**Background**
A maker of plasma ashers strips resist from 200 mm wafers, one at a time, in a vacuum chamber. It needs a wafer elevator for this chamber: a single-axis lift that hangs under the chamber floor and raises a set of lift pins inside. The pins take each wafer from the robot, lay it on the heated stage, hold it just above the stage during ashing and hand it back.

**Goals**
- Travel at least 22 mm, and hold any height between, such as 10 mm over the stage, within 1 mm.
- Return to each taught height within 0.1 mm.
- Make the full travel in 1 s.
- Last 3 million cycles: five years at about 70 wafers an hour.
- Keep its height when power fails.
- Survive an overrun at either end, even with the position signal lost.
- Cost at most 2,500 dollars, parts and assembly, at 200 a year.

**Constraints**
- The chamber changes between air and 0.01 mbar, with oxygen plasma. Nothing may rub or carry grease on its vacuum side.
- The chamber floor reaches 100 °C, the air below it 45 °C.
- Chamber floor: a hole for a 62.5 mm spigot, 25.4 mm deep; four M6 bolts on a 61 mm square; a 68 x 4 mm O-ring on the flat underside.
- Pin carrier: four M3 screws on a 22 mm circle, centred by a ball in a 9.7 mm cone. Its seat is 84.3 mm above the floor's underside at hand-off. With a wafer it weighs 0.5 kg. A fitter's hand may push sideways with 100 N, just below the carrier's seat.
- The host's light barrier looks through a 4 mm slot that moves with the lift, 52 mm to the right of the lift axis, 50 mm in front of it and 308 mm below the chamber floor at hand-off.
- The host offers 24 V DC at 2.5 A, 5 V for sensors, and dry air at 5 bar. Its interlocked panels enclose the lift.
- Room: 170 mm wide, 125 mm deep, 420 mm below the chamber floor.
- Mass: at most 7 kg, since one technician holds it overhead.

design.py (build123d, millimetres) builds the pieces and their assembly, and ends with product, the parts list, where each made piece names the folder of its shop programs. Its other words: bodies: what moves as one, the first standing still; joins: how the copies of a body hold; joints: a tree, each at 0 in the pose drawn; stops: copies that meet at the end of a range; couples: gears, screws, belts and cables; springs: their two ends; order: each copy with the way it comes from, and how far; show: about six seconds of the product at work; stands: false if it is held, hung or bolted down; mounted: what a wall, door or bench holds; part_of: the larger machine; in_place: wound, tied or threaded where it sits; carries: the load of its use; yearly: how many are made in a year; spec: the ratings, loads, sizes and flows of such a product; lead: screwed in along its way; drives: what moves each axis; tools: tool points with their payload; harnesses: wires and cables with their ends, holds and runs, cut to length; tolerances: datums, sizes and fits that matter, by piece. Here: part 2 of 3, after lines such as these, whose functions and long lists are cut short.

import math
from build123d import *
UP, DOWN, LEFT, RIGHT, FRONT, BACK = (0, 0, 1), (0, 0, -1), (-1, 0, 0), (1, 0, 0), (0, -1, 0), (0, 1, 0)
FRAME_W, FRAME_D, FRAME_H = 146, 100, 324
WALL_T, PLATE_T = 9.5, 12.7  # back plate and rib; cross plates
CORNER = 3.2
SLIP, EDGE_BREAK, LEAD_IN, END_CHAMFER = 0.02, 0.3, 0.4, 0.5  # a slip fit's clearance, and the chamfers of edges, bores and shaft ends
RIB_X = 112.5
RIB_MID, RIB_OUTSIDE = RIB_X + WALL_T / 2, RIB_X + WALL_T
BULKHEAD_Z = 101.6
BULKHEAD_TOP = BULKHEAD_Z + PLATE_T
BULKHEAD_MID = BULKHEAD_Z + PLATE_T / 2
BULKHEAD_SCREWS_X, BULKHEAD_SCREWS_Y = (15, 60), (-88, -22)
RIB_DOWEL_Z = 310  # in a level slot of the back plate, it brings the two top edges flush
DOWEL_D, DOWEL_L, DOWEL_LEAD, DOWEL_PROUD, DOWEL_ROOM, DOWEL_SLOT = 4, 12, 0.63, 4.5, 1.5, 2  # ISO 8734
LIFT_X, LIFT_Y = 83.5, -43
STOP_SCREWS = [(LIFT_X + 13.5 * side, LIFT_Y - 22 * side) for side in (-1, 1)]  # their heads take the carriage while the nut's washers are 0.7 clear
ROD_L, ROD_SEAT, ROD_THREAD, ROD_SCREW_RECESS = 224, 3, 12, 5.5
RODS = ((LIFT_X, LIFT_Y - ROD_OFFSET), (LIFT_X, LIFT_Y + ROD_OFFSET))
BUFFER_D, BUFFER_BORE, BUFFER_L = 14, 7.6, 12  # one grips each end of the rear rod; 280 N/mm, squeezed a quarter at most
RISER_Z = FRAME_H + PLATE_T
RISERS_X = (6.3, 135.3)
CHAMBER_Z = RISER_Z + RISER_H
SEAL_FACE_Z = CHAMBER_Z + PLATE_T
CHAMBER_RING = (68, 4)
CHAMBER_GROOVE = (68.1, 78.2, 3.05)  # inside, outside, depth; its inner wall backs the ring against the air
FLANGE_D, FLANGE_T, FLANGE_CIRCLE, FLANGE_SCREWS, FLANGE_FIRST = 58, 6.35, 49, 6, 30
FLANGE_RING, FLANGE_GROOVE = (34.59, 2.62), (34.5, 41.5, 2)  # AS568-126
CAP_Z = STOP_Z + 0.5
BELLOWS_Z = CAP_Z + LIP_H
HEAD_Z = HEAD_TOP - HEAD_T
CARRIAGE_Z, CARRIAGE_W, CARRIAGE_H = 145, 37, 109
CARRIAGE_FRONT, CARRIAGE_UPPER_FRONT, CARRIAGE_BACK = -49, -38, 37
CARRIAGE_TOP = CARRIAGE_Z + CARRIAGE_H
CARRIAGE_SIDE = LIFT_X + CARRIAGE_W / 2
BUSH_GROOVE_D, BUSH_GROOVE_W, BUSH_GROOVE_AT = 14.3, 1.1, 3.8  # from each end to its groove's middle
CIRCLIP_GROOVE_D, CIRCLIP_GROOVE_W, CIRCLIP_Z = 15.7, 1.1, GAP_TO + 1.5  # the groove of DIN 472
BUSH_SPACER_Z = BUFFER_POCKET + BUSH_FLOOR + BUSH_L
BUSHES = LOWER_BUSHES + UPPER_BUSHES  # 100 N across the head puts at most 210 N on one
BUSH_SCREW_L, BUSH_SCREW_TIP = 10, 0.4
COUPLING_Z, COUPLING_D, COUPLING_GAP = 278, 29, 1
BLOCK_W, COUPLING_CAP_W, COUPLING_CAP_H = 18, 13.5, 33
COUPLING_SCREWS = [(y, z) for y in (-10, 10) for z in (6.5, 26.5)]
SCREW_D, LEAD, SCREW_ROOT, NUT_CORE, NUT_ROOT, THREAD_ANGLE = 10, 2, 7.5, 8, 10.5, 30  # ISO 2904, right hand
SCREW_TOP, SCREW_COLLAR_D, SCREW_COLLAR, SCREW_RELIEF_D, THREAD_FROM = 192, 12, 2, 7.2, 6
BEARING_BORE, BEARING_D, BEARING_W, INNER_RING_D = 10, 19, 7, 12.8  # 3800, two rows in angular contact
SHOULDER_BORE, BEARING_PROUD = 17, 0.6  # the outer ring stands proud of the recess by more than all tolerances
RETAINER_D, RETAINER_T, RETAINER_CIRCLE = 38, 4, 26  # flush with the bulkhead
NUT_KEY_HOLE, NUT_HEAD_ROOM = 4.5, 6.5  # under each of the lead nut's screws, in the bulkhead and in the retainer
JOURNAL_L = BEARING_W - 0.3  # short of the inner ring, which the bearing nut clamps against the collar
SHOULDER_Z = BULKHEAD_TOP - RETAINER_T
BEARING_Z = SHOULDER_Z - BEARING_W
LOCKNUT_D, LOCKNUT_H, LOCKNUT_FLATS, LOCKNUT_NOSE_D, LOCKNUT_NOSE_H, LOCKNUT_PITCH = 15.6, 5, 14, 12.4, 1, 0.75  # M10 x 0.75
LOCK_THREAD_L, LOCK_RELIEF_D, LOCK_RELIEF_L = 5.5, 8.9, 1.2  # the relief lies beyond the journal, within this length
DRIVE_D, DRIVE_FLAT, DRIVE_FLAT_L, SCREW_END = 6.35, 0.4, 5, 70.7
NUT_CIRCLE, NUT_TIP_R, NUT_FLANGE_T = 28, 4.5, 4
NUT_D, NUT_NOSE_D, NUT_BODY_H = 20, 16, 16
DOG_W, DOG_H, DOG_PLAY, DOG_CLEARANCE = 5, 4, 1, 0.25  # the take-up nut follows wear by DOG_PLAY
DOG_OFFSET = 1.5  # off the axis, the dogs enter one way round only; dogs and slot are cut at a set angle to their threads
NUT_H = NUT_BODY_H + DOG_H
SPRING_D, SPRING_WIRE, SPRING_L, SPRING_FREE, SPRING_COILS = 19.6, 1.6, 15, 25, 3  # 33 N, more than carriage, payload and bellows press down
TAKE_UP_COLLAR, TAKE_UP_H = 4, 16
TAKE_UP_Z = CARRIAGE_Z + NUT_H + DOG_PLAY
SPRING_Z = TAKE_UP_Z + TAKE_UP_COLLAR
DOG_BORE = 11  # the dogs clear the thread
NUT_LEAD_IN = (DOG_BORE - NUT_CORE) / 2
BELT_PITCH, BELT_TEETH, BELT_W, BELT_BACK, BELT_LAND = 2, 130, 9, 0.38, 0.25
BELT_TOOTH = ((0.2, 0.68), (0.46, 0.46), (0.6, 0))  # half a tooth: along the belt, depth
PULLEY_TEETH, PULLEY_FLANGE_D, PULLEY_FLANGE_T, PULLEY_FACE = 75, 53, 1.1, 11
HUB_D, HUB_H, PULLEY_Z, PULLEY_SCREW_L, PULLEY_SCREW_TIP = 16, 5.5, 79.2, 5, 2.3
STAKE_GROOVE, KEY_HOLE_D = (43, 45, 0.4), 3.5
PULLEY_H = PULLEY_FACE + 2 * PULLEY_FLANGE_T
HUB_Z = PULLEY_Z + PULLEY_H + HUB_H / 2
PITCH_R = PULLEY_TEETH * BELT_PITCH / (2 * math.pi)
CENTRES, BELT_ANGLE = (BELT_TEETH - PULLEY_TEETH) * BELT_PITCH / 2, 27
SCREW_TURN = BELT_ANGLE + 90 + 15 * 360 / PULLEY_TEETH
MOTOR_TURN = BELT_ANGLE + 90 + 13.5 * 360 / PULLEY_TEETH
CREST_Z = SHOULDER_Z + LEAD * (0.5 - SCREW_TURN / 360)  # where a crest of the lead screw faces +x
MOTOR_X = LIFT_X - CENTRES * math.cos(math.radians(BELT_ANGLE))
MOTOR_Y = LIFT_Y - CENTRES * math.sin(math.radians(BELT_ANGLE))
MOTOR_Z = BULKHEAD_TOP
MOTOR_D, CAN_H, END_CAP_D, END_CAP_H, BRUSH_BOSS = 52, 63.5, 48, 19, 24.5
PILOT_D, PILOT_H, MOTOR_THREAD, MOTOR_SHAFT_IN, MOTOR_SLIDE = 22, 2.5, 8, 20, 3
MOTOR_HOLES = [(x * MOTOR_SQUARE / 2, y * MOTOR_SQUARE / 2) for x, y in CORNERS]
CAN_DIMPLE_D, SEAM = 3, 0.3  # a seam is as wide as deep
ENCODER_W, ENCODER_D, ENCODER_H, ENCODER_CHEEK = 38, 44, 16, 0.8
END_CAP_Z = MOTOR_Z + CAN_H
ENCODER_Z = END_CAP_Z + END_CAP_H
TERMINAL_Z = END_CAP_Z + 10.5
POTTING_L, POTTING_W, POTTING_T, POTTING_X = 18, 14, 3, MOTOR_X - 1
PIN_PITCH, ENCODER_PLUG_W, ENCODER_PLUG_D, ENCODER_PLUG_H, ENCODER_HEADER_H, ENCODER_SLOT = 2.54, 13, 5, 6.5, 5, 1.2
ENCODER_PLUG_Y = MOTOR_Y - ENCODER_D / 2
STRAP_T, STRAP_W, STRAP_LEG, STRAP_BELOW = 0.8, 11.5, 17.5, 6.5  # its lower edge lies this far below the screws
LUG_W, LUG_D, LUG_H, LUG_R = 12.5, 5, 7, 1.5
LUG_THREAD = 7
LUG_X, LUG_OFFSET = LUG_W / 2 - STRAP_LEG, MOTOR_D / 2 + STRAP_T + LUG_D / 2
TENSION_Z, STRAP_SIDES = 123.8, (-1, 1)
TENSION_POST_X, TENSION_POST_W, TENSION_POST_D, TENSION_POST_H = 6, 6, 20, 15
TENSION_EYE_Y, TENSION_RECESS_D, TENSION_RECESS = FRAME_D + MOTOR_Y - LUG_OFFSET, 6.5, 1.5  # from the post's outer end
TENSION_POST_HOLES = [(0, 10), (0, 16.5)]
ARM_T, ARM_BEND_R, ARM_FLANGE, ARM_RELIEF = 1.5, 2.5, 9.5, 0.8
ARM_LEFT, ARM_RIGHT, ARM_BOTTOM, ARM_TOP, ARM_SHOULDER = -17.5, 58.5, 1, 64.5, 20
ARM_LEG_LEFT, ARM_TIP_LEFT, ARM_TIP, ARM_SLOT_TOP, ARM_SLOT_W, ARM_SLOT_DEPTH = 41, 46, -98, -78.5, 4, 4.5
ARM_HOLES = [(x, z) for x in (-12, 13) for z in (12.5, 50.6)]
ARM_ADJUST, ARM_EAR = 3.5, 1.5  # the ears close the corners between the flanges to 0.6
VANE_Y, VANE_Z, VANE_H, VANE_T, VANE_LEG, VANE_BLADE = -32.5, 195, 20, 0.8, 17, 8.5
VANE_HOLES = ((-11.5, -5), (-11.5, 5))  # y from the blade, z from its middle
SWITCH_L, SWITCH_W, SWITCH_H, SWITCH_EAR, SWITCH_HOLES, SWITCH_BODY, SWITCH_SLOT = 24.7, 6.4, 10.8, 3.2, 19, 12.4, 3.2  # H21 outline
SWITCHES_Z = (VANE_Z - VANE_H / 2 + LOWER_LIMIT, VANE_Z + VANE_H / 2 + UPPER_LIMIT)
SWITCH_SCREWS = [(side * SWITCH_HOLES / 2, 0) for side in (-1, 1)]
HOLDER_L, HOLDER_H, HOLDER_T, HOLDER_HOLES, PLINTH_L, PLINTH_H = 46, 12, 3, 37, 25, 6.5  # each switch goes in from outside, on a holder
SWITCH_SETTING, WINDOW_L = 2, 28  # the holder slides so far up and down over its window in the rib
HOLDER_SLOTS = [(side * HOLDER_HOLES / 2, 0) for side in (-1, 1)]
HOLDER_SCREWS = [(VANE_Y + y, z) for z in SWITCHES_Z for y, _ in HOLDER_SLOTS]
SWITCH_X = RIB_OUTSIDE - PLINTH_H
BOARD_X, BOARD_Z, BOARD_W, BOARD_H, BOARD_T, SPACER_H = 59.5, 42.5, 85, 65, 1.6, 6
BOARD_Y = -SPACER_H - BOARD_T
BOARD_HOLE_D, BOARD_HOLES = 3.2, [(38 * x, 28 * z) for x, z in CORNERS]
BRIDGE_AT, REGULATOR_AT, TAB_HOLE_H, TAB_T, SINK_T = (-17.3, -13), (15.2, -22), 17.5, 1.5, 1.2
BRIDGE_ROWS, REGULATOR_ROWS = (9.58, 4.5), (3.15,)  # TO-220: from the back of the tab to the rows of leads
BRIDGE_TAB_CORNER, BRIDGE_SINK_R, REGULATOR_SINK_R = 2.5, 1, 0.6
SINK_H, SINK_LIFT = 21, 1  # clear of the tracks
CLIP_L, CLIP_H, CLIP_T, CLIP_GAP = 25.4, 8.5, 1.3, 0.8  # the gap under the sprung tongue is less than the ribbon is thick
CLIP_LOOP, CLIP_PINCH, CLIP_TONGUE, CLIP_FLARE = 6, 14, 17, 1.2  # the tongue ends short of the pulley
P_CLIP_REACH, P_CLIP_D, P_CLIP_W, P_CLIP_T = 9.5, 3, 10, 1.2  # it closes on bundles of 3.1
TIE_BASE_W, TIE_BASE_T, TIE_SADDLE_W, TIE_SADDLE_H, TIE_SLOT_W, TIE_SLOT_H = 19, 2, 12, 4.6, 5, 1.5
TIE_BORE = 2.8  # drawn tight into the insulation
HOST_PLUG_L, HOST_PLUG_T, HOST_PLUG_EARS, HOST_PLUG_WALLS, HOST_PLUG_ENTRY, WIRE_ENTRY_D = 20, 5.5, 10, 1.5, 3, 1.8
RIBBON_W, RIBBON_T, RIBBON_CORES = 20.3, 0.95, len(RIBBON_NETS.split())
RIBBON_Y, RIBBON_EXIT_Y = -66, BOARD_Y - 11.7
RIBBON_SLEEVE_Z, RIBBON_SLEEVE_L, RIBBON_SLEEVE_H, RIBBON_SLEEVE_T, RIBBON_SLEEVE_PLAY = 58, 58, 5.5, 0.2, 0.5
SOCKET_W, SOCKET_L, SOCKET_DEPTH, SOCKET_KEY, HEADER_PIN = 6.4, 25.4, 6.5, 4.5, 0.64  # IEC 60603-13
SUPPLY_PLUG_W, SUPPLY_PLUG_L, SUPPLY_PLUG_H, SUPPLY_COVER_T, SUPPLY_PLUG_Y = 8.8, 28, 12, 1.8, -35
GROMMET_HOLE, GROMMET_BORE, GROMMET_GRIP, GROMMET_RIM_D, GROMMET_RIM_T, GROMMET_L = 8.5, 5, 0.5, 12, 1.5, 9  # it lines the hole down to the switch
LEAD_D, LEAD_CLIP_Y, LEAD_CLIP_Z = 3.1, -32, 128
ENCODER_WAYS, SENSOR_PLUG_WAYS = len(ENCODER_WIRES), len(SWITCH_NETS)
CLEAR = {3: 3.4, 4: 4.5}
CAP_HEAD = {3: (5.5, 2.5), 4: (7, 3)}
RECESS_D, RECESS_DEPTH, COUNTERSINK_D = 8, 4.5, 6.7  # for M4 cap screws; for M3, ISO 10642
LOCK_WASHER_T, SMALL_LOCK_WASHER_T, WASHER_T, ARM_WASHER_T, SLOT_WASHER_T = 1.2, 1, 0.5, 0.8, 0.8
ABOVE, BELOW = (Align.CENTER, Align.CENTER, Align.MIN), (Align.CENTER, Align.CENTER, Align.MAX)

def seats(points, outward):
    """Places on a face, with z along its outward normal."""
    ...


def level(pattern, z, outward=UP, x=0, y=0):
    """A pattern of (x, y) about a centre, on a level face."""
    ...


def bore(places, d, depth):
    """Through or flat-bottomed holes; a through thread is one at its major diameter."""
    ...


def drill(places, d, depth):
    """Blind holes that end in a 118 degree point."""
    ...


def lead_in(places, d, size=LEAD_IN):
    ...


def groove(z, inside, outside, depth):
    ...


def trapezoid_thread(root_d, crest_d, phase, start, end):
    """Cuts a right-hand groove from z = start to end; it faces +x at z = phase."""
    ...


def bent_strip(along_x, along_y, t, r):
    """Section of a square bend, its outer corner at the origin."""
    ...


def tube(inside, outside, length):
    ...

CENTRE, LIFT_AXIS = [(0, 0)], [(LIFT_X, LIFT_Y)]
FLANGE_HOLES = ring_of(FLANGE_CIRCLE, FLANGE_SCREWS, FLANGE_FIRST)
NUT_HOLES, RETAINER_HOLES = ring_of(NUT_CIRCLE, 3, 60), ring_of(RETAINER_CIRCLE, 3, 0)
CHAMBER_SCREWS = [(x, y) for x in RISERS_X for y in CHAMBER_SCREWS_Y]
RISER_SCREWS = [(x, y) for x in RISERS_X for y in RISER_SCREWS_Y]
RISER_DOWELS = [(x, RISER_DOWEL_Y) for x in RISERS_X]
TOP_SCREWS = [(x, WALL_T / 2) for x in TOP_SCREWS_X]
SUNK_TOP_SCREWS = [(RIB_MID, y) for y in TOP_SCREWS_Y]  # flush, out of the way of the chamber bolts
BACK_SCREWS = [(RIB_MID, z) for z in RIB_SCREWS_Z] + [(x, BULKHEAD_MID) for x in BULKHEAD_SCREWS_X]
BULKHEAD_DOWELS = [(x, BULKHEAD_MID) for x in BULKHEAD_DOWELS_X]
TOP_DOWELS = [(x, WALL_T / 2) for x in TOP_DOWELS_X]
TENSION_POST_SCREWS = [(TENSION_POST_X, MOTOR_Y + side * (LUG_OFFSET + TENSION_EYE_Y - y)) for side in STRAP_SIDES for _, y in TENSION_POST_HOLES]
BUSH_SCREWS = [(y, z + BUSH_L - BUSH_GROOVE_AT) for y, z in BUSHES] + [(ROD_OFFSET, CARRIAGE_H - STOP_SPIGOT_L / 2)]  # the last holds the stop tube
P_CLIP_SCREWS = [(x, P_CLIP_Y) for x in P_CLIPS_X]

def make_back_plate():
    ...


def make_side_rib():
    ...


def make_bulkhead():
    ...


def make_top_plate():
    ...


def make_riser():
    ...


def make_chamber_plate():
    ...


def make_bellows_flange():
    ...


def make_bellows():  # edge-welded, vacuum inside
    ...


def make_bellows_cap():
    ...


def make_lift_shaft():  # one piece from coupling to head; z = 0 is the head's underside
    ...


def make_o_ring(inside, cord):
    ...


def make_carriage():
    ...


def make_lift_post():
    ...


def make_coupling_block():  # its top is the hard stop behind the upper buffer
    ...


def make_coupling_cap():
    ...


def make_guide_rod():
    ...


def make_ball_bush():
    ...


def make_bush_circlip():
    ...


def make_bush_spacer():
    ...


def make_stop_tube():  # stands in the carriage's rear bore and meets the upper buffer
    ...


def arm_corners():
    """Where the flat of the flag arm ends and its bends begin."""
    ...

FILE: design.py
def arm_folds():
    """Start and end of its three stiffening flanges, short of the reliefs between them."""
    corners = arm_corners()
    reliefs = [(b - a).normalized() * ARM_RELIEF for a, b in zip(corners, corners[1:])]
    return [(corners[k] + relief * (k > 0), corners[k + 1] - relief * (k < 2)) for k, relief in enumerate(reliefs)]


def make_flag_arm():
    back = ARM_BEND_R + ARM_T
    with BuildPart() as arm:
        with BuildSketch():
            Polygon(*arm_corners(), (ARM_LEFT, ARM_BOTTOM + CORNER), (ARM_LEFT + CORNER, ARM_BOTTOM), (ARM_LEG_LEFT, ARM_BOTTOM),
                    (ARM_LEG_LEFT, ARM_SLOT_TOP + CORNER), (ARM_LEG_LEFT + CORNER, ARM_SLOT_TOP),
                    (ARM_TIP_LEFT, ARM_SLOT_TOP), (ARM_TIP_LEFT, ARM_TIP), align=None)
            with Locations(*arm_corners()[1:3]):
                Circle(ARM_RELIEF, mode=Mode.SUBTRACT)
            with Locations(*[(x, z + ARM_ADJUST / 2) for x, z in ARM_HOLES]):
                SlotCenterToCenter(ARM_ADJUST, CLEAR[3], rotation=90, mode=Mode.SUBTRACT)
        extrude(amount=ARM_T)
        for k, (start, end) in enumerate(arm_folds()):
            way, before, after = (end - start).normalized(), ARM_EAR * (k > 0), ARM_EAR * (k < 2)
            inward = Vector(UP).cross(way)
            across = Plane(origin=start - inward * back, x_dir=inward, z_dir=way)
            extrude(across * bent_strip(back, ARM_FLANGE, ARM_T, ARM_BEND_R), amount=(end - start).length, dir=way)
            with Locations(across.location * Pos(0, back, -before)):
                Box(ARM_T, ARM_FLANGE - back, before + (end - start).length + after, align=Align.MIN)
        rim = arm.edges().group_by(Axis.Z)[-1]
        chamfer([rim.sort_by(Axis.X)[0], rim.sort_by(Axis.Y)[0]], CORNER)
        with Locations((ARM_TIP_LEFT, ARM_SLOT_TOP - ARM_SLOT_W, 0)):
            Box(ARM_RIGHT - ARM_TIP_LEFT, ARM_SLOT_W, ARM_SLOT_DEPTH, align=Align.MIN, mode=Mode.SUBTRACT)
    return arm.part


def make_limit_vane():
    with BuildPart() as vane:
        section = Plane(origin=(0, VANE_T / 2, 0), x_dir=RIGHT, z_dir=DOWN) * bent_strip(VANE_BLADE, VANE_LEG, VANE_T, VANE_T)
        extrude(section, amount=VANE_H / 2, both=True)
        bore(seats([(VANE_T, y, z) for y, z in VANE_HOLES], RIGHT), CLEAR[3], VANE_T)
    return vane.part


def make_limit_switch():
    with BuildPart() as switch:
        with BuildSketch():
            SlotOverall(SWITCH_L, SWITCH_W, rotation=90)
        extrude(amount=SWITCH_EAR)
        Box(SWITCH_W, SWITCH_BODY, SWITCH_H, align=ABOVE)
        with Locations((0, 0, SWITCH_EAR)):
            Box(SWITCH_W, SWITCH_SLOT, SWITCH_H, align=ABOVE, mode=Mode.SUBTRACT)
        bore(level([(0, -SWITCH_HOLES / 2), (0, SWITCH_HOLES / 2)], SWITCH_EAR), CLEAR[3], SWITCH_EAR)
    return switch.part


def make_sensor_holder():  # x = 0 bears on the rib
    with BuildPart() as holder:
        with BuildSketch(Plane.YZ):
            Rectangle(HOLDER_L, HOLDER_H)
            with Locations(*HOLDER_SLOTS):
                SlotCenterToCenter(2 * SWITCH_SETTING, CLEAR[3], rotation=90, mode=Mode.SUBTRACT)
        extrude(amount=HOLDER_T)
        Box(PLINTH_H, PLINTH_L, HOLDER_H, align=(Align.MAX, Align.CENTER, Align.CENTER))
        bore(seats([(HOLDER_T, 0, 0)], RIGHT), GROMMET_HOLE, HOLDER_T + PLINTH_H)
        lead_in(seats([(HOLDER_T, 0, 0)], RIGHT), GROMMET_HOLE)
        bore(seats([(HOLDER_T, y, z) for y, z in SWITCH_SCREWS], RIGHT), 3, HOLDER_T + PLINTH_H)
    return holder.part


# ---- Lead screw


def drive_flat(z):
    """The flat that a pulley's set screw bears on; z is its middle."""
    with Locations((DRIVE_D / 2 - DRIVE_FLAT, 0, z)):
        Box(1, DRIVE_D, DRIVE_FLAT_L, align=(Align.MIN, Align.CENTER, Align.CENTER), mode=Mode.SUBTRACT)


def make_lead_screw():
    top, end, step = SCREW_TOP - SHOULDER_Z, SCREW_END - SHOULDER_Z, -JOURNAL_L - LOCK_THREAD_L
    r, root, seat, relief, drive = SCREW_D / 2, SCREW_RELIEF_D / 2, BEARING_BORE / 2, LOCK_RELIEF_D / 2, (DRIVE_D - SLIP) / 2
    with BuildPart() as screw:
        with BuildSketch(Plane.XZ):
            Polygon((0, end), (drive - END_CHAMFER, end), (drive, end + END_CHAMFER), (drive, step),  # drive end
                    (seat - END_CHAMFER, step), (seat, step + END_CHAMFER), (seat, -JOURNAL_L - LOCK_RELIEF_L),  # M10 x 0.75
                    (relief, -JOURNAL_L - LOCK_RELIEF_L), (relief, -JOURNAL_L), (seat, -JOURNAL_L), (seat, 0),  # relief and journal
                    (SCREW_COLLAR_D / 2, 0), (SCREW_COLLAR_D / 2, SCREW_COLLAR), (root, SCREW_COLLAR), (root, THREAD_FROM),  # collar and relief
                    (r, THREAD_FROM), (r, top - r + root), (root, top), (0, top), align=None)
        revolve(axis=Axis.Z)
        drive_flat(HUB_Z - SHOULDER_Z)
        trapezoid_thread(SCREW_ROOT, SCREW_D, 0, THREAD_FROM, top)
    return screw.part


def make_lead_nut():
    with BuildPart() as nut:
        with BuildSketch() as flange:
            RegularPolygon(NUT_CIRCLE / 2 + 2 * NUT_TIP_R, 3, rotation=60)
            fillet(flange.vertices(), NUT_TIP_R)
        extrude(amount=-NUT_FLANGE_T)
        Cylinder(NUT_D / 2, NUT_H, align=ABOVE)
        with Locations((0, DOG_OFFSET, NUT_H)):
            Box(2 * NUT_D, DOG_W, DOG_H, align=BELOW, mode=Mode.SUBTRACT)
        Hole(NUT_CORE / 2)
        bore(level(CENTRE, NUT_H), DOG_BORE, NUT_H - NUT_BODY_H)
        lead_in(level(CENTRE, NUT_BODY_H) + level(CENTRE, -NUT_FLANGE_T, DOWN), NUT_CORE, NUT_LEAD_IN)
        bore(level(NUT_HOLES, 0), CLEAR[3], NUT_FLANGE_T)
        trapezoid_thread(NUT_ROOT, NUT_CORE, CREST_Z - CARRIAGE_Z, -NUT_FLANGE_T, NUT_BODY_H)
    return nut.part


def make_take_up_nut():  # it carries the carriage on the spring, which holds the lead nut on the other flank; dogs keep it from turning
    with BuildPart() as nut:
        Cylinder(NUT_D / 2, DOG_H, align=BELOW)
        with Locations((0, DOG_OFFSET, 0)):
            Box(2 * NUT_D, DOG_W - DOG_CLEARANCE, DOG_H, align=BELOW, mode=Mode.INTERSECT)
        Cylinder(NUT_D / 2, TAKE_UP_COLLAR, align=ABOVE)
        Cylinder(NUT_NOSE_D / 2, TAKE_UP_H, align=ABOVE)
        Hole(NUT_CORE / 2)
        bore(level(CENTRE, 0), DOG_BORE, DOG_H)
        lead_in(level(CENTRE, TAKE_UP_H) + level(CENTRE, 0, DOWN), NUT_CORE, NUT_LEAD_IN)
        trapezoid_thread(NUT_ROOT, NUT_CORE, CREST_Z - TAKE_UP_Z, 0, TAKE_UP_H)
    return nut.part


def make_nut_spring():
    return tube(SPRING_D - 2 * SPRING_WIRE, SPRING_D, SPRING_L)


def make_bearing_retainer():
    with BuildPart() as retainer:
        Cylinder(RETAINER_D / 2, RETAINER_T, align=ABOVE)
        Hole(SHOULDER_BORE / 2)
        bore(level(RETAINER_HOLES, RETAINER_T), CLEAR[3], RETAINER_T)
        lead_in(level(RETAINER_HOLES, RETAINER_T), CLEAR[3], (COUNTERSINK_D - CLEAR[3]) / 2)
        bore(level(NUT_HOLES, RETAINER_T), NUT_HEAD_ROOM, RETAINER_T)
    return retainer.part


def make_bearing_nut():
    with BuildPart() as nut:
        Cylinder(LOCKNUT_D / 2, LOCKNUT_H - LOCKNUT_NOSE_H, align=ABOVE)
        chamfer(nut.edges().filter_by(GeomType.CIRCLE), EDGE_BREAK)
        with BuildSketch():
            RegularPolygon(LOCKNUT_FLATS / 2, 6, major_radius=False)
        extrude(amount=LOCKNUT_H, mode=Mode.INTERSECT)
        Cylinder(LOCKNUT_NOSE_D / 2, LOCKNUT_H, align=ABOVE)  # bears on the inner ring only
        Hole(BEARING_BORE / 2)
    return nut.part


# ---- Motor and belt drive


def make_pulley():
    with BuildSketch() as gap:
        Polygon((0.3, 0.65), (-0.75, 0.56), (-0.75, -0.56), (0.3, -0.65), align=None)
        fillet(gap.vertices().sort_by(Axis.X)[:2], 0.5)
    with BuildPart() as pulley:
        with BuildSketch(Plane.XY.offset(PULLEY_FLANGE_T)):
            Circle(PITCH_R - BELT_LAND)
            with PolarLocations(PITCH_R - BELT_LAND, PULLEY_TEETH):
                add(gap.sketch, mode=Mode.SUBTRACT)
        extrude(amount=PULLEY_FACE)
        with Locations((0, 0, 0), (0, 0, PULLEY_H - PULLEY_FLANGE_T)):
            Cylinder(PULLEY_FLANGE_D / 2, PULLEY_FLANGE_T, align=ABOVE)
        Cylinder(HUB_D / 2, PULLEY_H + HUB_H, align=ABOVE)
        groove(STAKE_GROOVE[2], *STAKE_GROOVE)  # where the flange is staked on
        with Locations(*MOTOR_HOLES):  # a key passes through to lock the motor once the belt is tight
            Hole(KEY_HOLE_D / 2)
        Hole(DRIVE_D / 2)
        for way in (RIGHT, BACK):
            bore(seats([Vector(way) * (HUB_D / 2) + (0, 0, PULLEY_H + HUB_H / 2)], way), 3, HUB_D / 2)
    return pulley.part


def belt_point(s, out):
    """The point s along the belt's pitch line, clockwise from the motor pulley, and out beyond it."""
    half = CENTRES + math.pi * PITCH_R
    if s >= half:
        x, y = belt_point(s - half, out)
        return CENTRES - x, -y
    turn = max(s - CENTRES, 0) / PITCH_R
    return min(s, CENTRES) + (PITCH_R + out) * math.sin(turn), (PITCH_R + out) * math.cos(turn)


def make_belt():
    tooth = [(-u, depth) for u, depth in BELT_TOOTH[::-1]] + list(BELT_TOOTH)
    inside = [belt_point((k + 0.5) * BELT_PITCH + u, -BELT_LAND - depth) for k in range(BELT_TEETH) for u, depth in tooth]
    with BuildPart() as belt:
        with BuildSketch():
            with Locations((CENTRES / 2, 0)):
                SlotCenterToCenter(CENTRES, 2 * (PITCH_R + BELT_BACK))
            Polygon(*inside[::-1], align=None, mode=Mode.SUBTRACT)
        extrude(amount=BELT_W)
    return belt.part


def make_motor_case():
    with BuildPart() as case:
        Cylinder(MOTOR_D / 2, CAN_H, align=ABOVE)
        chamfer(case.edges().sort_by(Axis.Z)[-1], 1)
        Cylinder(PILOT_D / 2, PILOT_H, align=BELOW)
        bore(level(CENTRE, -PILOT_H, DOWN), DRIVE_D + 0.05, PILOT_H + MOTOR_SHAFT_IN + 0.1)
        bore(level(MOTOR_HOLES, 0, DOWN), 3, MOTOR_THREAD)
        bore(seats([(0, -MOTOR_D / 2, CAN_H / 2)], FRONT), CAN_DIMPLE_D, SEAM)  # locates the magnets
    return case.part


def make_motor_shaft():
    with BuildPart() as shaft:
        with Locations((0, 0, MOTOR_SHAFT_IN)):
            Cylinder((DRIVE_D - SLIP) / 2, MOTOR_SHAFT_IN + MOTOR_Z - PULLEY_Z, align=BELOW)
        chamfer(shaft.edges().sort_by(Axis.Z)[0], 0.5)
        drive_flat(HUB_Z - MOTOR_Z)
    return shaft.part


def make_motor_end_cap():
    with BuildPart() as cap:
        Cylinder(END_CAP_D / 2, END_CAP_H, align=ABOVE)
        fillet(cap.edges().sort_by(Axis.Z)[-1], 2)
        with BuildSketch():  # brush holders
            RectangleRounded(20, 2 * BRUSH_BOSS, 1.5)
        extrude(amount=END_CAP_H)
        with PolarLocations(END_CAP_D / 2 - 1, 4, 45):  # flutes for the tie bolts
            Cylinder(3, END_CAP_H, align=ABOVE, mode=Mode.SUBTRACT)
    return cap.part


def make_terminal_seal():
    with BuildPart() as seal:
        with BuildSketch():
            SlotOverall(POTTING_L, POTTING_W)
        extrude(amount=POTTING_T)
        fillet(seal.edges().group_by(Axis.Z)[-1], 2.8)
    return seal.part


def make_encoder():
    with BuildPart() as encoder:
        Box(ENCODER_W, ENCODER_D, ENCODER_H, align=ABOVE)
        fillet(encoder.edges().filter_by(Axis.X), 1)
        for side in (-1, 1):  # seams between the folded cover and its cheeks
            with BuildSketch(Plane(origin=(side * (ENCODER_W / 2 - ENCODER_CHEEK), 0, ENCODER_H / 2), x_dir=BACK, z_dir=RIGHT)):
                Rectangle(ENCODER_D, ENCODER_H)
                RectangleRounded(ENCODER_D - 2 * SEAM, ENCODER_H - 2 * SEAM, 1 - SEAM, mode=Mode.SUBTRACT)
            extrude(amount=SEAM / 2, both=True, mode=Mode.SUBTRACT)
        with Locations((0, -ENCODER_D / 2, 0)):
            Box(ENCODER_PLUG_W, ENCODER_PLUG_D, ENCODER_HEADER_H, align=ABOVE, mode=Mode.SUBTRACT)
    return encoder.part

def make_encoder_header():
    with BuildPart() as header:
        with Locations((0, ENCODER_PLUG_D / 2, 0)):
            Box(ENCODER_PLUG_W, 1.5 * ENCODER_PLUG_D, ENCODER_HEADER_H, align=(Align.CENTER, Align.MAX, Align.MIN))
        with Locations((0, -ENCODER_PLUG_D / 2, ENCODER_HEADER_H)):
            with GridLocations(PIN_PITCH, 0, ENCODER_WAYS, 1):
                Cylinder(0.4, 4.5, align=ABOVE)
    return header.part


def make_encoder_plug():
    with BuildPart() as plug:
        Box(ENCODER_PLUG_W, ENCODER_PLUG_D - 0.4, ENCODER_PLUG_H, align=ABOVE)
        with GridLocations(PIN_PITCH, 0, ENCODER_WAYS, 1):
            Cylinder(0.39, 5, align=ABOVE, mode=Mode.SUBTRACT)
            with Locations((0, 0, ENCODER_PLUG_H)):  # each wire's way in, open to the front
                Cylinder(WIRE_ENTRY_D / 2, ENCODER_SLOT, align=BELOW, mode=Mode.SUBTRACT)
                Box(ENCODER_SLOT, ENCODER_PLUG_D, ENCODER_SLOT, align=(Align.CENTER, Align.MAX, Align.MAX), mode=Mode.SUBTRACT)
    return plug.part


def make_tension_strap():  # slung round the motor's foot, it draws the motor away from the lead screw
    with BuildPart() as strap:
        with BuildSketch():
            Circle(MOTOR_D / 2 + STRAP_T)
            Circle(MOTOR_D / 2, mode=Mode.SUBTRACT)
            Rectangle(MOTOR_D, 2 * MOTOR_D, align=(Align.MIN, Align.CENTER), mode=Mode.INTERSECT)
            with GridLocations(0, MOTOR_D + STRAP_T, 1, 2):
                Rectangle(STRAP_LEG, STRAP_T, align=(Align.MAX, Align.CENTER))
        extrude(amount=STRAP_W)
    return strap.part


def make_tension_lug():
    with BuildPart() as lug:
        with BuildSketch(Plane.XZ):
            RectangleRounded(LUG_W, LUG_H, LUG_R)
        extrude(amount=LUG_D / 2, both=True)
        bore(seats([(-LUG_W / 2, 0, 0)], LEFT), 3, LUG_W)
        drill(seats([(LUG_W / 2, 0, 0)], RIGHT), CLEAR[3], LUG_W - LUG_THREAD)
    return lug.part


def make_tension_post():  # recessed on both sides, so that it serves at either end of the strap
    eyes = [seats([(side * TENSION_POST_W / 2, TENSION_EYE_Y, TENSION_Z - BULKHEAD_TOP)], (side, 0, 0))[0] for side in (-1, 1)]
    with BuildPart() as post:
        Box(TENSION_POST_W, TENSION_POST_D, TENSION_POST_H, align=(Align.CENTER, Align.MIN, Align.MIN))
        bore(level(TENSION_POST_HOLES, TENSION_POST_H), CLEAR[3], TENSION_POST_H)
        bore(eyes[:1], CLEAR[3], TENSION_POST_W)
        bore(eyes, TENSION_RECESS_D, TENSION_RECESS)
    return post.part


# ---- Driver board and wiring


def make_driver_board():
    with BuildPart() as board:
        Box(BOARD_W, BOARD_H, BOARD_T, align=ABOVE)
        bore(level(BOARD_HOLES, BOARD_T), BOARD_HOLE_D, BOARD_T)
    return board.part


def make_power_package(width, leads, pitch, rows, corner):
    """An upright tabbed package whose leads take the rows in turn; the back of its tab is y = 0."""
    with BuildPart() as package:
        with Locations((0, 0, 4)):
            Box(width, TAB_T, TAB_HOLE_H - 1, align=(Align.CENTER, Align.MAX, Align.MIN))
            Box(width, 4.6, 10, align=(Align.CENTER, Align.MAX, Align.MIN))
        chamfer(package.edges().filter_by(Axis.Y).group_by(Axis.Z)[-1], corner)
        for k in range(leads):
            row = rows[k % len(rows)]
            with Locations(((k - (leads - 1) / 2) * pitch, -row, 4)):
                Box(0.9, row - TAB_T, 0.5, align=(Align.CENTER, Align.MIN, Align.MAX))
                Box(0.9, 0.5, 4, align=BELOW)
        bore(seats([(0, 0, TAB_HOLE_H)], BACK), 3.7, TAB_T)
    return package.part


def make_heat_sink(width, depth, bend_r):
    with BuildPart() as sink:
        for side in (-1, 1):
            section = Plane(origin=(side * width / 2, SINK_T, SINK_LIFT + SINK_H / 2), x_dir=(-side, 0, 0), z_dir=(0, 0, side)) * bent_strip(width / 2, depth, SINK_T, bend_r)
            extrude(section, amount=SINK_H / 2, both=True)
        bore(seats([(0, SINK_T, TAB_HOLE_H)], BACK), CLEAR[3], SINK_T)
    return sink.part


def make_grommet():
    with BuildPart() as grommet:
        Cylinder((GROMMET_HOLE + GROMMET_GRIP) / 2, GROMMET_L, align=BELOW)
        chamfer(grommet.edges().sort_by(Axis.Z)[0], END_CHAMFER)
        Cylinder(GROMMET_RIM_D / 2, GROMMET_RIM_T, align=ABOVE)
        Hole(GROMMET_BORE / 2)
    return grommet.part


def make_ribbon_sleeve():
    """Guards the ribbon past the pulley and through the bulkhead; x = 0 is the rib's face and y = 0 the ribbon's middle."""
    flat, full, edge = -CLIP_T - RIBBON_SLEEVE_T, RIBBON_SLEEVE_T - RIBBON_SLEEVE_H, RIBBON_W / 2 + RIBBON_SLEEVE_PLAY
    thin = flat - RIBBON_T - RIBBON_SLEEVE_PLAY
    with BuildSketch() as inside:
        Polygon((flat, -edge), (flat, edge), (thin, edge), (thin, 0), (full, -0.7 * edge), (full, -edge), align=None)
        fillet(inside.vertices().group_by(Axis.X)[0], 2)
        fillet(inside.vertices().group_by(Axis.Y)[-1], RIBBON_SLEEVE_PLAY)
    with BuildPart() as sleeve:
        with BuildSketch():
            add(inside.sketch)
            offset(amount=RIBBON_SLEEVE_T)
            add(inside.sketch, mode=Mode.SUBTRACT)
        extrude(amount=RIBBON_SLEEVE_L)
    return sleeve.part


def make_supply_plug():  # shrouded pins, so that the host's live side is a socket; z = 0 is the ribbon's middle
    with BuildPart() as plug:
        Box(SUPPLY_PLUG_W, SUPPLY_PLUG_L, SUPPLY_PLUG_H, align=ABOVE)
        Box(SOCKET_W, SOCKET_L, RIBBON_T / 2 + SUPPLY_COVER_T, align=BELOW)  # the cover presses the ribbon onto the contacts
        Box(SUPPLY_PLUG_W, RIBBON_W, RIBBON_T, mode=Mode.SUBTRACT)
        with Locations((0, 0, SUPPLY_PLUG_H - SOCKET_DEPTH)):
            Box(SOCKET_W, SOCKET_L, SOCKET_DEPTH, align=ABOVE, mode=Mode.SUBTRACT)
            Box(SUPPLY_PLUG_W, SOCKET_KEY, SOCKET_DEPTH, align=(Align.MAX, Align.CENTER, Align.MIN), mode=Mode.SUBTRACT)  # takes the socket's key
            with GridLocations(PIN_PITCH, PIN_PITCH, 2, RIBBON_CORES // 2):
                Box(HEADER_PIN, HEADER_PIN, SOCKET_DEPTH - END_CHAMFER, align=ABOVE)
    return plug.part


def make_flat_clip():
    grip = CLIP_T + CLIP_GAP
    with BuildPart() as clip:
        with BuildSketch() as section:
            Polygon((0, 0), (CLIP_H, 0), (CLIP_H, CLIP_LOOP), (grip + CLIP_T, CLIP_PINCH), (grip + CLIP_T + CLIP_FLARE, CLIP_TONGUE),
                    (grip + CLIP_FLARE, CLIP_TONGUE), (grip, CLIP_PINCH), (CLIP_H - CLIP_T, CLIP_LOOP), (CLIP_H - CLIP_T, CLIP_T),
                    (CLIP_T, CLIP_T), (CLIP_T, CLIP_L), (0, CLIP_L), align=None)
            fillet(section.vertices().group_by(Axis.Y)[0].sort_by(Axis.X)[-1], CLIP_T)
        extrude(amount=CLIP_L / 2, both=True)
    return clip.part


def make_p_clip():
    with BuildPart() as clip:
        with BuildSketch():
            Circle(P_CLIP_W / 2)
            Rectangle(P_CLIP_W, P_CLIP_REACH, align=(Align.CENTER, Align.MAX))
        extrude(amount=-2 * P_CLIP_T)
        with Locations(Location((0, -P_CLIP_REACH, -P_CLIP_D / 2 - P_CLIP_T), (0, 90, 0))):
            Cylinder(P_CLIP_D / 2 + P_CLIP_T, P_CLIP_W)
            Cylinder(P_CLIP_D / 2, P_CLIP_W, mode=Mode.SUBTRACT)
        bore(level(CENTRE, 0), CLEAR[4], 2 * P_CLIP_T)
    return clip.part


def make_cable_tie():
    r = TIE_BORE / 2
    with BuildPart() as tie:
        Cylinder(r + 0.8, 2.3)
        with Locations((r + 1.6, 0, 0)):  # ratchet head, with the tail cut flush in its slot
            Box(3.2, 4, 4.2)
            Box(3.2, 1.8, 2.8, mode=Mode.SUBTRACT)
            Box(3.2, 0.8, 2.8)
        Hole(r)
    return tie.part


def make_tie_base():
    with BuildPart() as base:
        with BuildSketch():
            RectangleRounded(TIE_BASE_W, TIE_BASE_W, 1.5)
        extrude(amount=TIE_BASE_T)
        Box(TIE_SADDLE_W, TIE_SADDLE_W, TIE_SADDLE_H, align=ABOVE)
        with Locations((0, 0, TIE_BASE_T)):
            Box(TIE_SLOT_W, TIE_SADDLE_W, TIE_SLOT_H, align=ABOVE, mode=Mode.SUBTRACT)
            Box(TIE_SADDLE_W, TIE_SLOT_W, TIE_SLOT_H, align=ABOVE, mode=Mode.SUBTRACT)
    return base.part


def make_host_plug(count):
    with BuildPart() as plug:
        Box(HOST_PLUG_T, count * PIN_PITCH + HOST_PLUG_WALLS, HOST_PLUG_L, align=BELOW)
        with BuildSketch(Plane.XZ):  # latch ears
            Polygon((0, 1 - HOST_PLUG_L), (HOST_PLUG_EARS / 2, -HOST_PLUG_L / 2), (0, -1), (-HOST_PLUG_EARS / 2, -HOST_PLUG_L / 2), align=None)
        extrude(amount=PIN_PITCH, both=True)
        ways = [(0, (k - (count - 1) / 2) * PIN_PITCH) for k in range(count)]
        bore(level(ways, 0), WIRE_ENTRY_D, HOST_PLUG_ENTRY)
        bore(level(ways, -HOST_PLUG_L, DOWN), 1, 6)  # take the host's pins
    return plug.part


# ---- Standard fasteners


def hex_socket(z, key, depth):
    with BuildSketch(Plane.XY.offset(z)) as hexagon:
        RegularPolygon(key / 2, 6, major_radius=False)
    extrude(hexagon.sketch, amount=-depth, mode=Mode.SUBTRACT)


def make_cap_screw(d, length):
    head, key = CAP_HEAD[d]
    with BuildPart() as screw:
        Cylinder(head / 2, d, align=ABOVE)
        Cylinder(d / 2, length, align=BELOW)
        ends = screw.edges().filter_by(GeomType.CIRCLE).sort_by(Axis.Z)
        chamfer([ends[0], ends[-1]], d / 10)
        hex_socket(d, key, 0.55 * d)
    return screw.part


def make_button_screw(length):
    with BuildPart() as screw:
        Cylinder(2.85, 1.65, align=ABOVE)
        fillet(screw.edges().sort_by(Axis.Z)[-1], 1.4)
        Cylinder(1.5, length, align=BELOW)
        hex_socket(1.65, 2, 1.1)
    return screw.part


def make_countersunk_screw(length):
    with BuildPart() as screw:
        Cone(1.5, COUNTERSINK_D / 2, COUNTERSINK_D / 2 - 1.5, align=BELOW)
        Cylinder(1.5, length, align=BELOW)
        hex_socket(0, 2, 1.1)
    return screw.part


def make_set_screw(d, length, tip):
    with BuildPart() as screw:
        Cylinder(d / 2, length, align=BELOW)
        chamfer(screw.edges().sort_by(Axis.Z)[0], (d - tip) / 2)
        hex_socket(0, d / 2, 2)
    return screw.part


def make_m3_nut():
    with BuildPart() as nut:
        with BuildSketch():
            RegularPolygon(2.75, 6, major_radius=False)
            Circle(1.5, mode=Mode.SUBTRACT)
        extrude(amount=2.4)
    return nut.part


def make_lock_washer(inside, outside, thickness):
    with BuildPart() as washer:
        Cylinder(outside / 2, thickness, align=ABOVE)
        Hole(inside / 2)
        with Locations(Location((outside / 2, 0, thickness / 2), (30, 0, 0))):
            Box(outside / 2, 0.25, 4 * thickness, mode=Mode.SUBTRACT)
    return washer.part


def make_dowel():
    with BuildPart() as pin:
        with Locations((0, 0, DOWEL_LEAD)):
            Cylinder(DOWEL_D / 2, DOWEL_L - DOWEL_LEAD, align=ABOVE)
        fillet(pin.edges().sort_by(Axis.Z)[-1], 0.08 * DOWEL_D)
        Cone(DOWEL_D / 2 - DOWEL_LEAD * math.tan(math.radians(15)), DOWEL_D / 2, DOWEL_LEAD, align=ABOVE)
    return pin.part


# ---- Assembly


def raised(places, by):
    return [place * Pos(0, 0, by) for place in places]


def on_axis(z, turn=0):
    return Location((LIFT_X, LIFT_Y, z), (0, 0, turn))


def on_motor(z, turn=0):
    return Location((MOTOR_X, MOTOR_Y, z), (0, 0, turn))


def on_board(at, z=0):
    return Location((BOARD_X, BOARD_Y, BOARD_Z), (90, 0, 0)) * Pos(*at, z)


def on_bundle(start, end, turn):
    way = Vector(end) - Vector(start)
    return Plane(origin=Vector(start) + way / 2, x_dir=Vector(BACK).cross(way), z_dir=way).location * Rot(0, 0, turn)


if __name__ == "__main__":
    riser, guide_rod, ball_bush, pulley, limit_switch = make_riser(), make_guide_rod(), make_ball_bush(), make_pulley(), make_limit_switch()
    flat_clip, p_clip, cable_tie, m3_nut, dowel = make_flat_clip(), make_p_clip(), make_cable_tie(), make_m3_nut(), make_dowel()
    tension_lug, tension_post, terminal_seal, tie_base = make_tension_lug(), make_tension_post(), make_terminal_seal(), make_tie_base()
    sensor_holder, holder_grommet, sensor_plug, buffer = make_sensor_holder(), make_grommet(), make_host_plug(SENSOR_PLUG_WAYS), tube(BUFFER_BORE, BUFFER_D, BUFFER_L)
    lock_washer, small_lock_washer = make_lock_washer(4.1, 7, LOCK_WASHER_T), make_lock_washer(3.1, 5.6, SMALL_LOCK_WASHER_T)
    inner_ring, outer_ring = tube(BEARING_BORE, INNER_RING_D, BEARING_W), tube(INNER_RING_D + 0.1, BEARING_D, BEARING_W)
    washer, arm_washer, slot_washer, spacer = tube(3.2, 7, WASHER_T), tube(3.2, 8, ARM_WASHER_T), tube(4.3, 9, SLOT_WASHER_T), tube(3.2, 6, SPACER_H)
    m4 = {length: make_cap_screw(4, length) for length in (8, 10, 16, 20, 30, 50)}
    m3 = {length: make_cap_screw(3, length) for length in (8, 10, 16, 20)}
    button_screw, countersunk_screw = make_button_screw(6), make_countersunk_screw(10)
    bush_screw, pulley_screw = make_set_screw(4, BUSH_SCREW_L, BUSH_SCREW_TIP), make_set_screw(3, PULLEY_SCREW_L, PULLEY_SCREW_TIP)

    sunk = WALL_T - RECESS_DEPTH
    chamber_seats, rod_seats = level(CHAMBER_SCREWS, FRAME_H, DOWN), level(RODS, BULKHEAD_Z + ROD_SCREW_RECESS, DOWN)
    clip_seats = level(P_CLIP_SCREWS, FRAME_H - 2 * P_CLIP_T, DOWN) + seats([(RIB_OUTSIDE + 2 * P_CLIP_T, LEAD_CLIP_Y, LEAD_CLIP_Z)], RIGHT)
    holder_seats = seats([(RIB_OUTSIDE + HOLDER_T, y, z) for y, z in HOLDER_SCREWS], RIGHT)
    dowel_seats = (seats([(x, 0, z) for x, z in BULKHEAD_DOWELS], BACK) + level(TOP_DOWELS, FRAME_H) + level(RISER_DOWELS, RISER_Z, DOWN)
                   + level(RISER_DOWELS, CHAMBER_Z) + seats([(RIB_MID, 0, RIB_DOWEL_Z)], BACK))
    stop_seats = level(STOP_SCREWS, BULKHEAD_TOP)
    flange_seats = level(FLANGE_HOLES, CHAMBER_Z, DOWN, LIFT_X, LIFT_Y)
    coupling_seats = seats([(LIFT_X - COUPLING_GAP / 2 - BLOCK_W, LIFT_Y + y, COUPLING_Z + z) for y, z in COUPLING_SCREWS], LEFT)
    retainer_seats, nut_seats = level(RETAINER_HOLES, BULKHEAD_TOP, UP, LIFT_X, LIFT_Y), level(NUT_HOLES, CARRIAGE_Z - NUT_FLANGE_T, DOWN, LIFT_X, LIFT_Y)
    motor_seats = level(MOTOR_HOLES, BULKHEAD_Z, DOWN, MOTOR_X, MOTOR_Y)
    terminal_seats = [Location((POTTING_X, MOTOR_Y + side * BRUSH_BOSS, TERMINAL_Z), (-90 * side, 0, 0)) for side in (-1, 1)]
    post_seats = [Location((TENSION_POST_X, MOTOR_Y + side * (LUG_OFFSET + TENSION_EYE_Y), BULKHEAD_TOP), (0, 0, 90 + 90 * side)) for side in STRAP_SIDES]
    tension_seats = seats([(TENSION_POST_X - TENSION_POST_W / 2 + TENSION_RECESS, MOTOR_Y + side * LUG_OFFSET, TENSION_Z) for side in STRAP_SIDES], LEFT)
    arm_seats = seats([(LIFT_X + x, LIFT_Y + CARRIAGE_FRONT - ARM_T, CARRIAGE_Z + z) for x, z in ARM_HOLES], FRONT)
    hub_z, hub_r = PULLEY_H + HUB_H / 2, DRIVE_D / 2 + PULLEY_SCREW_L
    hub_seats = seats([(hub_r - DRIVE_FLAT, 0, hub_z)], RIGHT) + seats([(0, hub_r - 0.01, hub_z)], BACK)
    tabs = [on_board(at, TAB_HOLE_H) * Rot(90, 0, 0) for at in (BRIDGE_AT, REGULATOR_AT)]

    assembly = Compound(children=[
        Location() * make_back_plate(),  # Back plate-1
        Location((RIB_X, 0, 0)) * make_side_rib(),  # Side rib-1
        Location((0, 0, BULKHEAD_Z)) * make_bulkhead(),  # Bulkhead-1
        Location((0, 0, FRAME_H)) * make_top_plate(),  # Top plate-1
        *[Location((x, 0, RISER_Z)) * riser for x in RISERS_X],  # Riser
        *[place * dowel for place in raised(dowel_seats, DOWEL_PROUD - DOWEL_L)],  # Dowel
        *[place * m4[16] for place in seats([(x, sunk, z) for x, z in BACK_SCREWS], BACK)],  # Back screw
        *[place * m4[16] for place in seats([(RIB_X + sunk, y, BULKHEAD_MID) for y in BULKHEAD_SCREWS_Y], RIGHT)],  # Side screw
        *[place * m4[20] for place in level(TOP_SCREWS, RISER_Z)],  # Top screw
        *[place * m4[16] for place in level(SUNK_TOP_SCREWS, RISER_Z - RECESS_DEPTH)],  # Sunk top screw
        *[place * m4[30] for place in level(RISER_SCREWS, CHAMBER_Z - RECESS_DEPTH)],  # Riser screw

        on_axis(CHAMBER_Z) * make_chamber_plate(),  # Chamber plate-1
        *[place * lock_washer for place in chamber_seats],  # Chamber washer
        *[place * m4[50] for place in raised(chamber_seats, LOCK_WASHER_T)],  # Chamber screw
        on_axis(SEAL_FACE_Z - CHAMBER_GROOVE[2] + CHAMBER_RING[1] / 2) * make_o_ring(*CHAMBER_RING),  # Chamber O-ring-1
        on_axis(CHAMBER_Z) * make_bellows_flange(),  # Bellows flange-1
        on_axis(CHAMBER_Z + FLANGE_T - FLANGE_GROOVE[2] / 2) * make_o_ring(*FLANGE_RING),  # Flange O-ring-1
        *[place * slot_washer for place in flange_seats],  # Slot washer
        *[place * lock_washer for place in raised(flange_seats, SLOT_WASHER_T)],  # Flange washer
        *[place * m4[16] for place in raised(flange_seats, SLOT_WASHER_T + LOCK_WASHER_T)],  # Flange screw
        on_axis(BELLOWS_Z) * make_bellows(),  # Bellows-1
        on_axis(CAP_Z) * make_bellows_cap(),  # Bellows cap-1
        on_axis(HEAD_Z) * make_lift_shaft(),  # Lift shaft-1

        *[Location((x, y, BULKHEAD_TOP - ROD_SEAT)) * guide_rod for x, y in RODS],  # Guide rod
        *[place * lock_washer for place in rod_seats],  # Rod washer
        *[place * m4[16] for place in raised(rod_seats, LOCK_WASHER_T)],  # Rod screw
        *[place * lock_washer for place in stop_seats],  # Stop washer
        *[place * m4[8] for place in raised(stop_seats, LOCK_WASHER_T)],  # Stop screw
        Location((*RODS[1], BULKHEAD_TOP)) * buffer,  # Stop sleeve-1
        Location((*RODS[1], FRAME_H - BUFFER_L)) * buffer,  # Upper buffer-1
        Location((*RODS[1], CARRIAGE_TOP)) * make_stop_tube(),  # Stop tube-1
        on_axis(CARRIAGE_Z) * make_carriage(),  # Carriage-1
        *[Location((LIFT_X, LIFT_Y + y, CARRIAGE_Z + z)) * ball_bush for y, z in BUSHES],  # Ball bush
        Location((*RODS[0], CARRIAGE_Z + CIRCLIP_Z)) * make_bush_circlip(),  # Bush circlip-1
        Location((*RODS[1], CARRIAGE_Z + BUSH_SPACER_Z)) * make_bush_spacer(),  # Bush spacer-1
        *[place * bush_screw for place in seats([(LIFT_X + BUSH_GROOVE_D / 2 + BUSH_SCREW_L, LIFT_Y + y, CARRIAGE_Z + z) for y, z in BUSH_SCREWS], RIGHT)],  # Bush set screw
        on_axis(CARRIAGE_TOP) * make_lift_post(),  # Lift post-1
        on_axis(COUPLING_Z) * make_coupling_block(),  # Coupling block-1
        on_axis(COUPLING_Z) * make_coupling_cap(),  # Coupling cap-1
        *[place * lock_washer for place in coupling_seats],  # Coupling washer
        *[place * m4[30] for place in raised(coupling_seats, LOCK_WASHER_T)],  # Coupling screw
        Location((LIFT_X, LIFT_Y + CARRIAGE_FRONT, CARRIAGE_Z), (90, 0, 0)) * make_flag_arm(),  # Flag arm-1
        *[place * arm_washer for place in arm_seats],  # Flag washer
        *[place * m3[8] for place in raised(arm_seats, ARM_WASHER_T)],  # Flag screw
        Location((CARRIAGE_SIDE, VANE_Y, VANE_Z)) * make_limit_vane(),  # Limit vane-1
        *[place * button_screw for place in seats([(CARRIAGE_SIDE + VANE_T, VANE_Y + y, VANE_Z + z) for y, z in VANE_HOLES], RIGHT)],  # Vane screw
        *[Location((SWITCH_X, VANE_Y, z), (0, -90, 0)) * limit_switch for z in SWITCHES_Z],  # Optical sensor
        *[place * m3[8] for place in seats([(SWITCH_X - SWITCH_EAR, VANE_Y + y, z) for z in SWITCHES_Z for y, _ in SWITCH_SCREWS], LEFT)],  # Sensor screw
        *[Location((RIB_OUTSIDE, VANE_Y, z)) * sensor_holder for z in SWITCHES_Z],  # Sensor holder
        *[place * washer for place in holder_seats],  # Holder washer
        *[place * small_lock_washer for place in raised(holder_seats, WASHER_T)],  # Holder lock washer
        *[place * m3[10] for place in raised(holder_seats, WASHER_T + SMALL_LOCK_WASHER_T)],  # Holder screw

        on_axis(SHOULDER_Z, SCREW_TURN) * make_lead_screw(),  # Lead screw-1
        on_axis(BEARING_Z) * inner_ring,  # Bearing inner ring-1
        on_axis(BEARING_Z) * outer_ring,  # Bearing outer ring-1
        on_axis(BEARING_Z - LOCKNUT_H) * make_bearing_nut(),  # Bearing nut-1
        on_axis(SHOULDER_Z) * make_bearing_retainer(),  # Bearing retainer-1
        *[place * countersunk_screw for place in retainer_seats],  # Retainer screw
        on_axis(CARRIAGE_Z) * make_lead_nut(),  # Lead nut-1
        on_axis(SPRING_Z) * make_nut_spring(),  # Nut spring-1
        on_axis(TAKE_UP_Z) * make_take_up_nut(),  # Take-up nut-1
        *[place * washer for place in nut_seats],  # Nut washer
        *[place * m3[10] for place in raised(nut_seats, WASHER_T)],  # Nut screw

        on_axis(PULLEY_Z, SCREW_TURN) * pulley,  # Pulley-1
        on_motor(PULLEY_Z, MOTOR_TURN) * pulley,  # Pulley-2
        *[hub * place * pulley_screw for hub in (on_axis(PULLEY_Z, SCREW_TURN), on_motor(PULLEY_Z, MOTOR_TURN)) for place in hub_seats],  # Pulley set screw
        on_motor(PULLEY_Z + (PULLEY_H - BELT_W) / 2, BELT_ANGLE) * make_belt(),  # Timing belt-1
        on_motor(MOTOR_Z) * make_motor_case(),  # Motor case-1
        on_motor(MOTOR_Z, MOTOR_TURN) * make_motor_shaft(),  # Motor shaft-1
        on_motor(END_CAP_Z) * make_motor_end_cap(),  # Motor end cap-1
        *[place * terminal_seal for place in terminal_seats],  # Terminal potting
        on_motor(ENCODER_Z) * make_encoder(),  # Encoder-1
        Location((MOTOR_X, ENCODER_PLUG_Y, ENCODER_Z)) * make_encoder_header(),  # Encoder header-1
        *[place * washer for place in motor_seats],  # Motor washer
        *[place * small_lock_washer for place in raised(motor_seats, WASHER_T)],  # Motor lock washer
        *[place * m3[20] for place in raised(motor_seats, WASHER_T + SMALL_LOCK_WASHER_T)],  # Motor screw
        on_motor(TENSION_Z - STRAP_BELOW) * make_tension_strap(),  # Tension strap-1
        *[Location((MOTOR_X + LUG_X, MOTOR_Y + side * LUG_OFFSET, TENSION_Z)) * tension_lug for side in STRAP_SIDES],  # Tension lug
        *[place * tension_post for place in post_seats],  # Tension post
        *[place * m3[20] for place in level(TENSION_POST_SCREWS, BULKHEAD_TOP + TENSION_POST_H)],  # Post screw
        *[place * m3[20] for place in tension_seats],  # Tension screw

        on_board((0, 0), -BOARD_T) * make_driver_board(),  # Driver board-1
        *[on_board(at, -BOARD_T - SPACER_H) * spacer for at in BOARD_HOLES],  # Board spacer
        *[on_board(at) * m3[16] for at in BOARD_HOLES],  # Board screw
        on_board(BRIDGE_AT) * make_power_package(20, 11, 1.7, BRIDGE_ROWS, BRIDGE_TAB_CORNER),  # H-bridge-1
        on_board(BRIDGE_AT) * make_heat_sink(24.5, 13.5, BRIDGE_SINK_R),  # Bridge heat sink-1
        on_board(REGULATOR_AT) * make_power_package(10, 3, PIN_PITCH, REGULATOR_ROWS, EDGE_BREAK),  # Regulator-1
        on_board(REGULATOR_AT) * make_heat_sink(13.8, 9.5, REGULATOR_SINK_R),  # Regulator heat sink-1
        *[place * button_screw for place in raised(tabs, TAB_T)],  # Sink screw
        *[place * m3_nut for place in raised(tabs, -SINK_T - 2.4)],  # Sink nut

        *[Location((RIB_OUTSIDE + HOLDER_T, VANE_Y, z), (0, 90, 0)) * holder_grommet for z in SWITCHES_Z],  # Holder grommet

        Location((RIB_X, RIBBON_Y, RIBBON_SLEEVE_Z)) * make_ribbon_sleeve(),  # Ribbon sleeve-1
